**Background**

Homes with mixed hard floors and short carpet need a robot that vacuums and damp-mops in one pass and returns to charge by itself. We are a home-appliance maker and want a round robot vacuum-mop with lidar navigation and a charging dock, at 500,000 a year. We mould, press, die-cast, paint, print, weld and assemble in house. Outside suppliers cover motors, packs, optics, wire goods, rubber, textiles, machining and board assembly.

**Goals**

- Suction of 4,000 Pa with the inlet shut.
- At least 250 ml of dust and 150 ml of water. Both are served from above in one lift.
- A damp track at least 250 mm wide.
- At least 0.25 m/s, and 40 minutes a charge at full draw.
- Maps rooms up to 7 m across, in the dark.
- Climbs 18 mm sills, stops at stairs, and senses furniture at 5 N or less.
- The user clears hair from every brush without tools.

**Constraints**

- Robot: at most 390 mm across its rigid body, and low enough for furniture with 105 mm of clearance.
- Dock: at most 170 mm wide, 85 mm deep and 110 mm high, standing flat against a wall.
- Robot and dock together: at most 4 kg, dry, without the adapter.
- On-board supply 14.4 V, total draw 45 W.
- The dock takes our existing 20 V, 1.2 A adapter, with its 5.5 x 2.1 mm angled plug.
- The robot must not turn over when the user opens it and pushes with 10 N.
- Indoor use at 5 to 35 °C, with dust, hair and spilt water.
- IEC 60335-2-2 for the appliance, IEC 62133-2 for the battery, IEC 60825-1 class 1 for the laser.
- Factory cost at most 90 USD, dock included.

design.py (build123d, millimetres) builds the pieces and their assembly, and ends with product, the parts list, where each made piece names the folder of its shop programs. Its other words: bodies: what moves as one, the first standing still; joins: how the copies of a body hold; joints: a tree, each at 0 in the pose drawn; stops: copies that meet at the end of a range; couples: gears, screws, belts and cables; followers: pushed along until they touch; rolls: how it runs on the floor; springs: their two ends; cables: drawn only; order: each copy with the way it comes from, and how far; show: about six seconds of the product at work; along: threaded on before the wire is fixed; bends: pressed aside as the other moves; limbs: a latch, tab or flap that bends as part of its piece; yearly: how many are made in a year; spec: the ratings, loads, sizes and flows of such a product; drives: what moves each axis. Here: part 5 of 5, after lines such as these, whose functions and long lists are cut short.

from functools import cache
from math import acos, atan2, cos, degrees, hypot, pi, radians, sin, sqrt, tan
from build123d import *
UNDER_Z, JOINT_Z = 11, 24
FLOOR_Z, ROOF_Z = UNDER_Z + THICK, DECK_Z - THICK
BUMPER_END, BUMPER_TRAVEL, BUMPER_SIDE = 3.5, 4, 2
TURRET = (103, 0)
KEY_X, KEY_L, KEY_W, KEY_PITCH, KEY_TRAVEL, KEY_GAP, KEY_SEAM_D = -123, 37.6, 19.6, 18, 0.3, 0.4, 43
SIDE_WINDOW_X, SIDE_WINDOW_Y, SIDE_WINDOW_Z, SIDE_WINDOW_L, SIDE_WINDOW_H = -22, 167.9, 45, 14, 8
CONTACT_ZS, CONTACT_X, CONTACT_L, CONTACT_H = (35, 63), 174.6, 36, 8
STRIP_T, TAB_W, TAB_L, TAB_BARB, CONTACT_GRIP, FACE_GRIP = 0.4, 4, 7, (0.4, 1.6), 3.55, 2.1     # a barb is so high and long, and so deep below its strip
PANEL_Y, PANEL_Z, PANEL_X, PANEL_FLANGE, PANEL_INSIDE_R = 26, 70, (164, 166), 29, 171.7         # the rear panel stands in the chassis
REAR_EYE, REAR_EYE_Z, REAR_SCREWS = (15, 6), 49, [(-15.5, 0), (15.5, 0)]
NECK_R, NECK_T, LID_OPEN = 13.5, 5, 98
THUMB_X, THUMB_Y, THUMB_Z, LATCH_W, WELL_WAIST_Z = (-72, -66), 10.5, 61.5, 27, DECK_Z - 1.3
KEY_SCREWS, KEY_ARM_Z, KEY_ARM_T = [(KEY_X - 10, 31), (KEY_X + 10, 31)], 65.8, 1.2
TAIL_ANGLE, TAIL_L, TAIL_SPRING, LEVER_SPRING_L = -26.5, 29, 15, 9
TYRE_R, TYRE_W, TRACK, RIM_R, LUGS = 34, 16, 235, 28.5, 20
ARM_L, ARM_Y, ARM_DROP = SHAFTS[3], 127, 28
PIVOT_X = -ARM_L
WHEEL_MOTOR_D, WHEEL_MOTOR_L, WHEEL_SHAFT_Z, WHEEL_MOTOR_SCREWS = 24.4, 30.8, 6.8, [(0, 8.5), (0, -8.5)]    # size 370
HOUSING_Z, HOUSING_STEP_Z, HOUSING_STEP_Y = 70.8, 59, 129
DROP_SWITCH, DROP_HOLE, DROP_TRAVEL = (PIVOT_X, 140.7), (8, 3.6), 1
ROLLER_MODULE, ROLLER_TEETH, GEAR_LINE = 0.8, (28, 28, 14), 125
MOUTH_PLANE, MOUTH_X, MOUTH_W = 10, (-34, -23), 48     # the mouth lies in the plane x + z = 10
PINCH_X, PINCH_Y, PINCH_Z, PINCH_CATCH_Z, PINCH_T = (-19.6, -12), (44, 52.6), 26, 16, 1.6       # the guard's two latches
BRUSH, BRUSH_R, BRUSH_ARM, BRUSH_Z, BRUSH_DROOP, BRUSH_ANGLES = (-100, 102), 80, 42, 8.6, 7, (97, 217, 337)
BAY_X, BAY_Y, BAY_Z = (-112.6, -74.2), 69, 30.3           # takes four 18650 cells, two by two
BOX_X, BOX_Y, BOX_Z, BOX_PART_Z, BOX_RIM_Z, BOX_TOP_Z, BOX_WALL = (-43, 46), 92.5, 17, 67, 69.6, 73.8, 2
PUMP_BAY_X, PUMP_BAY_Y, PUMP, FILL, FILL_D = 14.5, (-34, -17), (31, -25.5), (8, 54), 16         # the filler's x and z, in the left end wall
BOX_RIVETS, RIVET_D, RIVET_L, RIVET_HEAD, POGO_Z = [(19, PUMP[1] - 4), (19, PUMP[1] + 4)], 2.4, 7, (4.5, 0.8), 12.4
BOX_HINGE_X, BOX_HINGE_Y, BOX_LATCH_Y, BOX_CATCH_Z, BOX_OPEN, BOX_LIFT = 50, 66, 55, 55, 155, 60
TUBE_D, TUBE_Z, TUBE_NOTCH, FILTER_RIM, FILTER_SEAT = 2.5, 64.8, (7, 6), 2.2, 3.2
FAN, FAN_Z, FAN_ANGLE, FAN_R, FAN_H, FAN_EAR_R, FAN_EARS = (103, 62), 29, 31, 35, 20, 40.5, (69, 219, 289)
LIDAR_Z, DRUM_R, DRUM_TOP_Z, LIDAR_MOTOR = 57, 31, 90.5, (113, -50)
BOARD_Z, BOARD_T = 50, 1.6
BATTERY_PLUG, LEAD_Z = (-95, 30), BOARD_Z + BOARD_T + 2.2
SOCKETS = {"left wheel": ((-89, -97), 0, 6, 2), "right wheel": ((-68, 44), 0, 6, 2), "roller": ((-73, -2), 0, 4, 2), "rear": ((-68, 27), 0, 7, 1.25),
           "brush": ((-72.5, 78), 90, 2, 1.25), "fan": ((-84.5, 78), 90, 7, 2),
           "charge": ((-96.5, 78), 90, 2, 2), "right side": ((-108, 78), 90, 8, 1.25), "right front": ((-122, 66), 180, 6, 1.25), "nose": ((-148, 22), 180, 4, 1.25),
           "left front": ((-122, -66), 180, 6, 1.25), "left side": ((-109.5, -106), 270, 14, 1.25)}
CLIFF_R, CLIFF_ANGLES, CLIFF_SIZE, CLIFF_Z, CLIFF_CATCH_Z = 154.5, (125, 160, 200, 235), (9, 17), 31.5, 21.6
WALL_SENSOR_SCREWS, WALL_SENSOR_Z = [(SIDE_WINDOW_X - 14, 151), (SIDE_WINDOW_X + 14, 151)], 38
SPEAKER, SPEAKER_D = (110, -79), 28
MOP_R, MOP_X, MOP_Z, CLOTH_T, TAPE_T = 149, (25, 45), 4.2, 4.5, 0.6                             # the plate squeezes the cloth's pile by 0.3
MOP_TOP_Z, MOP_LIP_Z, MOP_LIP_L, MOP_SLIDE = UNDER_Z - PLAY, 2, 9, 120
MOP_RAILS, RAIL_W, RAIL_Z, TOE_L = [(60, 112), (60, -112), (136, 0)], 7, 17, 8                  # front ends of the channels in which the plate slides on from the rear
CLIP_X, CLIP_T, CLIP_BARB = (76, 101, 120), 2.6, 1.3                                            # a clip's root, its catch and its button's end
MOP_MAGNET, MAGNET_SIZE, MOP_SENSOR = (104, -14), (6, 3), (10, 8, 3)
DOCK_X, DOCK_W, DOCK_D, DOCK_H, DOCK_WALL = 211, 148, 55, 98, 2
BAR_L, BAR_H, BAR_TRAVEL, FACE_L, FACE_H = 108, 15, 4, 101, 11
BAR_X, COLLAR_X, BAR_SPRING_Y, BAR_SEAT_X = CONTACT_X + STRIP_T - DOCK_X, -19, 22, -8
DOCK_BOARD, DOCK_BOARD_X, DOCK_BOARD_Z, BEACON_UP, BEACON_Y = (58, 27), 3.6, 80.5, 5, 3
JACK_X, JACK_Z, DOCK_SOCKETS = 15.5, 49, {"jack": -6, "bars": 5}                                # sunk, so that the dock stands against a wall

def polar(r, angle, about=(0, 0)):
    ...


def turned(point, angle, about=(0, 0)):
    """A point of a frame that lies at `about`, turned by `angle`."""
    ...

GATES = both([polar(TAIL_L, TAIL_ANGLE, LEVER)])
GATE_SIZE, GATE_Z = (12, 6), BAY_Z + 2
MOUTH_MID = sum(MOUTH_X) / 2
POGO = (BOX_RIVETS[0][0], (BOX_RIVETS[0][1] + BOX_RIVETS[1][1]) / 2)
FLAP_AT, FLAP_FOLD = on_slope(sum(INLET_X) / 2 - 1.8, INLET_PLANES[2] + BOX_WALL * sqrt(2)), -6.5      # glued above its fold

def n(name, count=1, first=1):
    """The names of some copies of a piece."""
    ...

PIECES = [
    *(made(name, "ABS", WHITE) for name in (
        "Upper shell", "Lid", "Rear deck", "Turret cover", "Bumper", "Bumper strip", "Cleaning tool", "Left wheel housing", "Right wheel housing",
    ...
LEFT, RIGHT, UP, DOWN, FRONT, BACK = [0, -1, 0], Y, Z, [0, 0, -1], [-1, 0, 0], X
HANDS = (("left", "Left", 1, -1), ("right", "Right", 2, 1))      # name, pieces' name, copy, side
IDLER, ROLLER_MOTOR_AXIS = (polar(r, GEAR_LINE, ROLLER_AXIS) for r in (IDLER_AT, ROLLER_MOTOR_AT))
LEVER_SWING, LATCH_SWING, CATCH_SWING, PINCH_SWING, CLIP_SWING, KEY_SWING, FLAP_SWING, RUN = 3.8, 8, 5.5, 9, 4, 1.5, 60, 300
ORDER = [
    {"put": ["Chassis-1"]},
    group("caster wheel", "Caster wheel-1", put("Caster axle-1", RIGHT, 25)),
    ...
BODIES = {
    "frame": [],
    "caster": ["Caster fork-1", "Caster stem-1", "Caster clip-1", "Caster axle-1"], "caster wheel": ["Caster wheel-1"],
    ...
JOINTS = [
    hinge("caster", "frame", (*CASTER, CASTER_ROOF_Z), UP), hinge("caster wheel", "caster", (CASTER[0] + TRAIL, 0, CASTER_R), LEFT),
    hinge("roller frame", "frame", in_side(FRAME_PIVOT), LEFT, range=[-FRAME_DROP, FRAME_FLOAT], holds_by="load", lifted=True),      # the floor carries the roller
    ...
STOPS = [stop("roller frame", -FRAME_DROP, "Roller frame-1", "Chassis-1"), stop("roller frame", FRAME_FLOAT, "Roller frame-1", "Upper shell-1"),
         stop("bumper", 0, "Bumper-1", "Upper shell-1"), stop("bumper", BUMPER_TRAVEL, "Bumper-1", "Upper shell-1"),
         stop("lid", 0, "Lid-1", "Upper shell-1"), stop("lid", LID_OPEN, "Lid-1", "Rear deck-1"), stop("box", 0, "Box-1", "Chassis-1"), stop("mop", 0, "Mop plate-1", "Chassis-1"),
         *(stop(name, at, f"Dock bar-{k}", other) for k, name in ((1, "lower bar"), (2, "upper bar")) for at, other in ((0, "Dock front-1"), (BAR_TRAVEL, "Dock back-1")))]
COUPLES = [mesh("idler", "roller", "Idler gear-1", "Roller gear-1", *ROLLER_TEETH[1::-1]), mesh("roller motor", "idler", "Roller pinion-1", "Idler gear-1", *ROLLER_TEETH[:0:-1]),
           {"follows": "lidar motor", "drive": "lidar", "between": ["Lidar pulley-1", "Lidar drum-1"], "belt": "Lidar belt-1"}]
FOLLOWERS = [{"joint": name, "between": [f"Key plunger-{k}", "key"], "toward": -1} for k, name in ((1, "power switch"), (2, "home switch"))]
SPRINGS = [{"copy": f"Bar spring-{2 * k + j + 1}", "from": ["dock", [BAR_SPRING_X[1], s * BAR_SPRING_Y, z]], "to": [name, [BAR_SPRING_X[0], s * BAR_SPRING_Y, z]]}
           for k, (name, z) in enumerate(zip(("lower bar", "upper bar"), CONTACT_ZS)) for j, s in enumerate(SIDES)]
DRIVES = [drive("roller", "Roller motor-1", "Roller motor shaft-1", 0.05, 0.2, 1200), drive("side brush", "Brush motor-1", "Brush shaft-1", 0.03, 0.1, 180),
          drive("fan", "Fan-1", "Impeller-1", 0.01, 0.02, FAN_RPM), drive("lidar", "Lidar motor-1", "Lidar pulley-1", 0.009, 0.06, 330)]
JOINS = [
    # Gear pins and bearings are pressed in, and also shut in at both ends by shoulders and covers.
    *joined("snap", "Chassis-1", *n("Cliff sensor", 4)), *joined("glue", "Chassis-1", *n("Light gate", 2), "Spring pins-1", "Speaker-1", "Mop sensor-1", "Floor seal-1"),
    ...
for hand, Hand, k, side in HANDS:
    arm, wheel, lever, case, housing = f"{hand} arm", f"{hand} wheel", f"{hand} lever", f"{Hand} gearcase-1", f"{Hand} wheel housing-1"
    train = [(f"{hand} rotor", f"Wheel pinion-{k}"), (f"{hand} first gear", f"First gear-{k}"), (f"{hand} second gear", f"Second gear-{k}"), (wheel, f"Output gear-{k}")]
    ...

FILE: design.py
LIMBS = [
    {"name": "box latch", "of": "Box latch-1", "box": [[-56, -LATCH_W, 57], [-49, LATCH_W, 75]], "at": [-51.5, 0, 57], "axis": RIGHT, "range": [0, LATCH_SWING]},
    *({"name": f"{hand} pinch", "of": "Guard-1", "box": [[PINCH_X[0] - 0.5, min(side * 50, side * 56), 5], [PINCH_X[1] + 1, max(side * 50, side * 56), PINCH_Z - 3]],
       "at": [sum(PINCH_X) / 2, side * (PINCH_Y[1] - PINCH_T / 2), PINCH_Z - 3], "axis": [-side, 0, 0], "range": [0, PINCH_SWING]} for hand, _, _, side in HANDS),
    *({"name": f"{hand} clip", "of": "Mop plate-1", "box": [[CLIP_X[0] + 0.5, min(side * 111, side * 117.5), MOP_Z + 2], [CLIP_X[2] + 1, max(side * 111, side * 117.5), RAIL_Z]],
       "at": [CLIP_X[0] + 0.5, side * (MOP_RAILS[0][1] + RAIL_W / 2 - CLIP_T / 2), MOP_TOP_Z], "axis": [0, 0, -side], "range": [0, CLIP_SWING]} for hand, _, _, side in HANDS),
    *({"name": f"{hand} catch", "of": "Box cover-1", "box": [[BOX_X[0] - 3, side * BOX_LATCH_Y - 6, BOX_CATCH_Z - 4], [BOX_X[0], side * BOX_LATCH_Y + 6, BOX_PART_Z - 0.1]],
       "at": [BOX_X[0] - 1, side * BOX_LATCH_Y, BOX_PART_Z], "axis": RIGHT, "range": [0, CATCH_SWING], "after": {"lid": LID_OPEN, "box": 2 * BOX_LIFT}} for hand, _, _, side in HANDS),
    {"name": "inlet flap", "of": "Inlet flap-1", "box": [[FLAP_FOLD, -30, -1], [16, 30, 2]], "at": list((FLAP_AT * Pos(FLAP_FOLD, 0, 1)).position), "axis": LEFT, "range": [0, FLAP_SWING]},      # 0.3 kPa of suction lifts it
    {"name": "key", "of": "Key-1", "box": [[KEY_X - 20, -11, 55], [KEY_X + 20, 26, 79]], "at": [KEY_X, 26, KEY_ARM_Z + KEY_ARM_T / 2], "axis": BACK, "range": [0, KEY_SWING]},
]


def lead(d, colour, *corners, start="frame", end=None, bend=7):
    """A lead through its corners, each rounded as far as its legs allow, up to `bend` diameters; `end` is the body of the far terminal."""
    points = [Vector(p) for p in corners]
    legs = [b - a for a, b in zip(points, points[1:])]
    room = [leg.length * (0.9 if k in (0, len(legs) - 1) else 0.48) for k, leg in enumerate(legs)]
    ways = [leg.normalized() for leg in legs]
    through = [(points[0], ways[0])]
    for k, corner in enumerate(points[1:-1]):
        back = min(room[k], room[k + 1], bend * d)
        through += [(corner - ways[k] * back, ways[k]), (corner + ways[k + 1] * back, ways[k + 1])]
    through = [[start, list(at), list(way)] for at, way in through]
    return {"d": d, "finish": f"{colour} plastic", "through": through + [[end or start, list(points[-1]), list(ways[-1])]]}


def twin(d, colour, *corners, **bodies):
    """A lead and its black return, side by side."""
    points = [Vector(p) for p in corners]
    ways = [(b - a).normalized() for a, b in zip(points, points[1:])]
    aside = [ways[0].cross(Vector(UP if abs(ways[0].Z) < 0.9 else BACK)).normalized() * (d / 2 + 0.05)]
    for u, v in zip(ways, ways[1:] + ways[-1:]):
        aside.append(aside[-1] - u * aside[-1].dot(u + v) / u.dot(u + v))
    return [lead(d, c, *(p + a * s for p, a in zip(points, aside)), **bodies) for c, s in ((colour, 1), ("black", -1))]


def plug(name, pin, out):
    """A lead leaves a socket at this pin, counted from its middle, and runs straight on."""
    at, way, _, pitch = SOCKETS[name]
    return [(*turned((along, pin * pitch), way, at), LEAD_Z) for along in (0, out)]


def lane(side, k, z, to_x):
    """The way round a wheel housing's front, and back over its step outside the spring."""
    return [(-82 - k, side * (120 + k), z), (-82 - k, side * (137 + k / 2), z), (-70, side * (141 + k), z), (to_x, side * (141 + k), z)]


def to_cliff(angle):
    at = polar(CLIFF_R - 0.5, angle)
    return [(*at, LEAD_Z), (*at, CLIFF_Z + 3)]


def inner_lane(z):
    """Along the board's rear edge, and back between the box's well and the right wheel housing."""
    return [(-62.5, 50, z), (-62.5, 98.7, z), (56, 98.7, z), (70, 92, z), (70, 32, z - 8)]


# Rails. CELLS 14.4 V, 3.1 A running and 7 A peak: from the battery, by three 3 A contacts a pole, to an 8 A fuse. PACK: behind the main switch, which the power key
# closes and the controller holds. DOCK 20 V 1.2 A: jack, dock board (switched on when it senses the robot), bars, contacts, stand-alone charger, CELLS.
# 5 V 1.5 A: step-down converter, fed from PACK or DOCK, for the navigation computer, lidar (switched), lidar motor, pump and amplifier. 3.3 V 0.4 A: controller, radio, gyro and sensors.
# Wheel motors (0.8 A peak): a bridge each, in one six-core lead with their Hall encoders. Roller (3 A peak): fuse, two contacts a pole, low-side switch and shunt.
# Side brush (0.5 A): PTC, low-side switch and shunt. Fan (1.8 A): fuse and own driver, with supply, PWM and tacho in one lead. Lidar: 5 V and serial data;
# its motor and the pump: low-side switches. Speaker: amplifier. Cliff, wall, nose, rear and mop sensors, light gates, drop switches and keys: inputs of the controller,
# which also senses the box by its pump. There is no stop button: a key, a cliff, a missing box or a dropped wheel stops the drivers.
# The wall adapter and its cord are left out
# Each lead is drawn with its return; the signal cores that run beside them are left out
MOTOR_TOP = TYRE_R + 11.3
ENCODER_Y = ARM_Y - WHEEL_MOTOR_L - 2.4
ROLLER_TABS = [turned((0, s * 10), GEAR_LINE, ROLLER_MOTOR_AXIS) for s in (-1, 1)]
DOCK_LEAD = (DOCK_X + DOCK_BOARD_X - BOARD_T - 2.2, DOCK_BOARD_Z - DOCK_BOARD[1] / 2)
CABLES = [
    # The pack's lead lies in a loop on the bay's roof, so that the pack comes out before it is unplugged.
    *(lead(1.5, colour, (-102 + s, 24, UNDER_Z + 19), *((x, y, BAY_Z + 6.2) for x, y in ((-102 + s, 24), (-102 + s, s - 8), (-86 - s, s - 8), (-86 - s, 12), (BATTERY_PLUG[0], BATTERY_PLUG[1] - 5 * s))),
           (BATTERY_PLUG[0], BATTERY_PLUG[1] - 5 * s, BOARD_Z - 7)) for colour, s in (("red", 1), ("black", -1))),
    *twin(1, "red", *plug("left wheel", 0, 10), (PIVOT_X, -ENCODER_Y, LEAD_Z + 4), (PIVOT_X, -ENCODER_Y, MOTOR_TOP), end="left arm"),
    *twin(1, "red", *plug("right wheel", 0, PIVOT_X + 68), (PIVOT_X, 70, LEAD_Z + 4), (PIVOT_X, ENCODER_Y, LEAD_Z + 4), (PIVOT_X, ENCODER_Y, MOTOR_TOP), end="right arm"),
    lead(1, "red", *plug("roller", 1, 14), (ROLLER_TABS[0][0], -12, ROLLER_TABS[0][1]), (ROLLER_TABS[0][0], -19, ROLLER_TABS[0][1]), end="roller frame"),
    lead(1, "black", *plug("roller", -1, 7), (-66, -4, 44), (ROLLER_TABS[1][0], -6, 44), (ROLLER_TABS[1][0], -19, ROLLER_TABS[1][1]), end="roller frame"),
    *(lead(1, colour, *plug("brush", s / 2, 7), (-85, BRUSH[1] - 9 * s, 49), (BRUSH[0] + 1.3, BRUSH[1] - 9 * s, 49)) for colour, s in (("red", 1), ("black", -1))),
    *twin(1.2, "yellow", *plug("fan", 0, 12), *lane(1, 0.4, 62.2, 34), (72, 108, 62), (84, 37.7, 55), (*turned((-5.5, -11), FAN_ANGLE, FAN), 55)),
    *(lead(1, colour, *plug("charge", s / 2, 12), *lane(1, k, 64, 33), (72, 112 + k, 62), (113, 110.5 + k, 60), (*polar(165 + k, 35), 60),
           (145 + k, 70, 60), (145 + k, 24, 62), (157, CONTACT_L / 2 + 0.6, z), (CONTACT_X - STRIP_T - TAB_L, CONTACT_L / 2 + 0.6, z))
      for colour, s, k, z in (("red", -1, 1, CONTACT_ZS[1]), ("black", 1, 3, CONTACT_ZS[0]))),
    *twin(0.8, "grey", *plug("rear", -1.5, 5.5), *inner_lane(63), (84, 10, 47), (145, 0, REAR_EYE_Z), (PANEL_X[0] - BOARD_T, 0, REAR_EYE_Z)),
    *twin(0.8, "white", *plug("rear", 2, 5.5), *inner_lane(61), (82, 10, 42), (*MOP_MAGNET, 42), (*MOP_MAGNET, FLOOR_Z + MOP_SENSOR[2])),
    *twin(0.8, "grey", *plug("right side", -2.5, 12), *lane(1, 3.8, 61.4, -38), (SIDE_WINDOW_X, 153, 61.4), (SIDE_WINDOW_X, 153, WALL_SENSOR_Z + 12)),
    *twin(0.8, "white", *plug("right side", 0, 12), *lane(1, 2, 60.4, 0)[:3], (DROP_SWITCH[0] - 5, DROP_SWITCH[1] + 1, HOUSING_STEP_Z + 0.6)),
    *twin(0.8, "grey", *plug("right side", 2.5, 24), *to_cliff(CLIFF_ANGLES[0])),
    *(strand for hand, _, _, s in HANDS for strand in twin(0.8, "grey", *plug(f"{hand} front", 1.5 * s, 14), *to_cliff(180 - 20 * s))),
    *(strand for hand, _, _, s in HANDS for strand in twin(
        0.8, "white", *plug(f"{hand} front", -1.5 * s, 9), (-131, s * 67.9, GATE_Z + 5), *((x, s * y, GATE_Z + 5) for x, y in (polar(-r, TAIL_ANGLE, GATES[0]) for r in (13, GATE_SIZE[0] / 2))))),
    *twin(0.8, "grey", *plug("nose", 0, 9), (-157, 16, LEAD_Z)),
    *twin(0.8, "grey", *plug("left side", -5.5, 6), *to_cliff(CLIFF_ANGLES[3])),
    *twin(0.8, "white", *plug("left side", -3, 7), *lane(-1, 3, 60.4, 0)[1:3], (DROP_SWITCH[0] - 5, -DROP_SWITCH[1] - 1, HOUSING_STEP_Z + 0.6)),
    *twin(0.8, "yellow", *plug("left side", -0.5, 8), *lane(-1, 2, 62.4, 32)[1:], (68, -108, 62), (68, -22, 55), (TURRET[0] - 11, -22, 55)),
    *twin(0.8, "red", *plug("left side", 2, 8), *lane(-1, 1, 64.4, 33)[1:], (72, -110, 64), (78, -56, 43), (LIDAR_MOTOR[0] - 15, -56, 43)),
    *twin(0.8, "blue", *plug("left side", 4, 8), *lane(-1, 0.4, 61, 34)[1:], (76, -114, 58), (SPEAKER[0] - 13, SPEAKER[1], 40), (SPEAKER[0] - 13, SPEAKER[1], FLOOR_Z + 6)),
    *twin(0.8, "red", *plug("left side", 6, 8), *lane(-1, -0.2, 62.6, 30)[1:], (58, -112, 58), (58, POGO[1] + 4.5, 40), (58, POGO[1] + 4.5, FLOOR_Z + 1.1), (POGO[0] + 3, POGO[1] + 4.5, FLOOR_Z + 1.1)),
    *(lead(0.8, colour, (PUMP[0] - 5.6, (y + PUMP[1]) / 2, 47), (x, y, 47), (x, y, BOX_Z + BOX_WALL + 9), start="box") for colour, (x, y) in zip(("red", "black"), BOX_RIVETS)),
    {**lead(TUBE_D, "white", (*PUMP, BOX_Z + BOX_WALL + 32), (*PUMP, TUBE_Z), (PUMP[0], -48, TUBE_Z), (PUMP[0], -48, BOX_Z + 4), start="box", bend=3), "finish": "clear"},     # pickup tube, pushed over the pump's barb
    *(lead(1, colour, (DOCK_LEAD[0], DOCK_SOCKETS["jack"] + s, DOCK_LEAD[1]), (DOCK_LEAD[0], DOCK_SOCKETS["jack"] + s, 62), (DOCK_X + JACK_X - 11, s, 57), (DOCK_X + JACK_X - 11, s, JACK_Z + 3.1), start="dock") for colour, s in (("red", 1), ("black", -1))),
    *(lead(1, colour, (DOCK_LEAD[0], DOCK_SOCKETS["bars"] + 1 + s, DOCK_LEAD[1]), (DOCK_LEAD[0], DOCK_SOCKETS["bars"] + 1 + s, 49 + s), (204, 46, 49 + s), (202, FACE_L / 2, z), (DOCK_X + BAR_X + TAB_L, FACE_L / 2, z),
           start="dock", end=bar) for colour, s, z, bar in (("red", 1, CONTACT_ZS[1], "upper bar"), ("black", -1, CONTACT_ZS[0], "lower bar"))),
]
SWEEP = lambda turns: {"roller": 720 * turns, "side brush": 360 * turns, "fan": 1440 * turns, "lidar": 360 * turns}
product = {
    "name": "Robot vacuum-mop with lidar and charging dock", "yearly": 500000, "pieces": {k: v for p in PIECES for k, v in p.items()},
    "bodies": BODIES, "joins": JOINS, "joints": JOINTS, "stops": STOPS, "couples": COUPLES, "followers": FOLLOWERS, "springs": SPRINGS, "limbs": LIMBS, "drives": DRIVES, "order": ORDER,
    "bends": [*([f"Bumper leaf-{k}", "Bumper-1"] for k in (1, 2)), ["Bellows-1", "Inlet frame-1"], *([tuft, other] for tuft in n("Tuft", 3) for other in n("Roller blade", 2) + n("Bristle strip", 2))],
    "rolls": {"along": FRONT, "wheels": [["left wheel", "Tyre-1"], ["right wheel", "Tyre-2"], ["caster wheel", "Caster wheel-1"]]},
    "cables": CABLES,
    "show": [{"move": {"roll": RUN, "dock": RUN, **SWEEP(3)}, "seconds": 2.5, "steady": True}, {"move": {"bumper": BUMPER_TRAVEL}, "seconds": 0.3}, {"move": {"bumper": 0}, "seconds": 0.3},
             {"move": {"roll": 0, "dock": 0, **SWEEP(5)}, "seconds": 1.8, "steady": True}, {"move": {"lid": LID_OPEN}, "seconds": 1}, {"move": {"box latch": LATCH_SWING}, "seconds": 0.2}, {"move": {"box": BOX_LIFT}, "seconds": 0.8}],
    # The dry robot weighs 3,400 g; the dock's 200 g are an estimate.
    "spec": {"grams": 3600, "size": [None, 350, DOCK_H], "volts": 14.4, "watts": 45,
             # Air: roller mouth, flap, dust chamber, filter, duct, fan; then through the foam and the rear vents. Water: tank, pickup tube, pump, the plate's trough, cloth.
             "flows": [{"of": "air", "bar": 0.04, "in": [MOUTH_MID, 0, MOUTH_PLANE - MOUTH_MID], "out": [*polar(FAN_R, FAN_ANGLE, FAN), FAN_Z + FAN_H / 2],
                        "open": {"inlet flap": FLAP_SWING}, "shut": {"inlet flap": 0}}]},
}
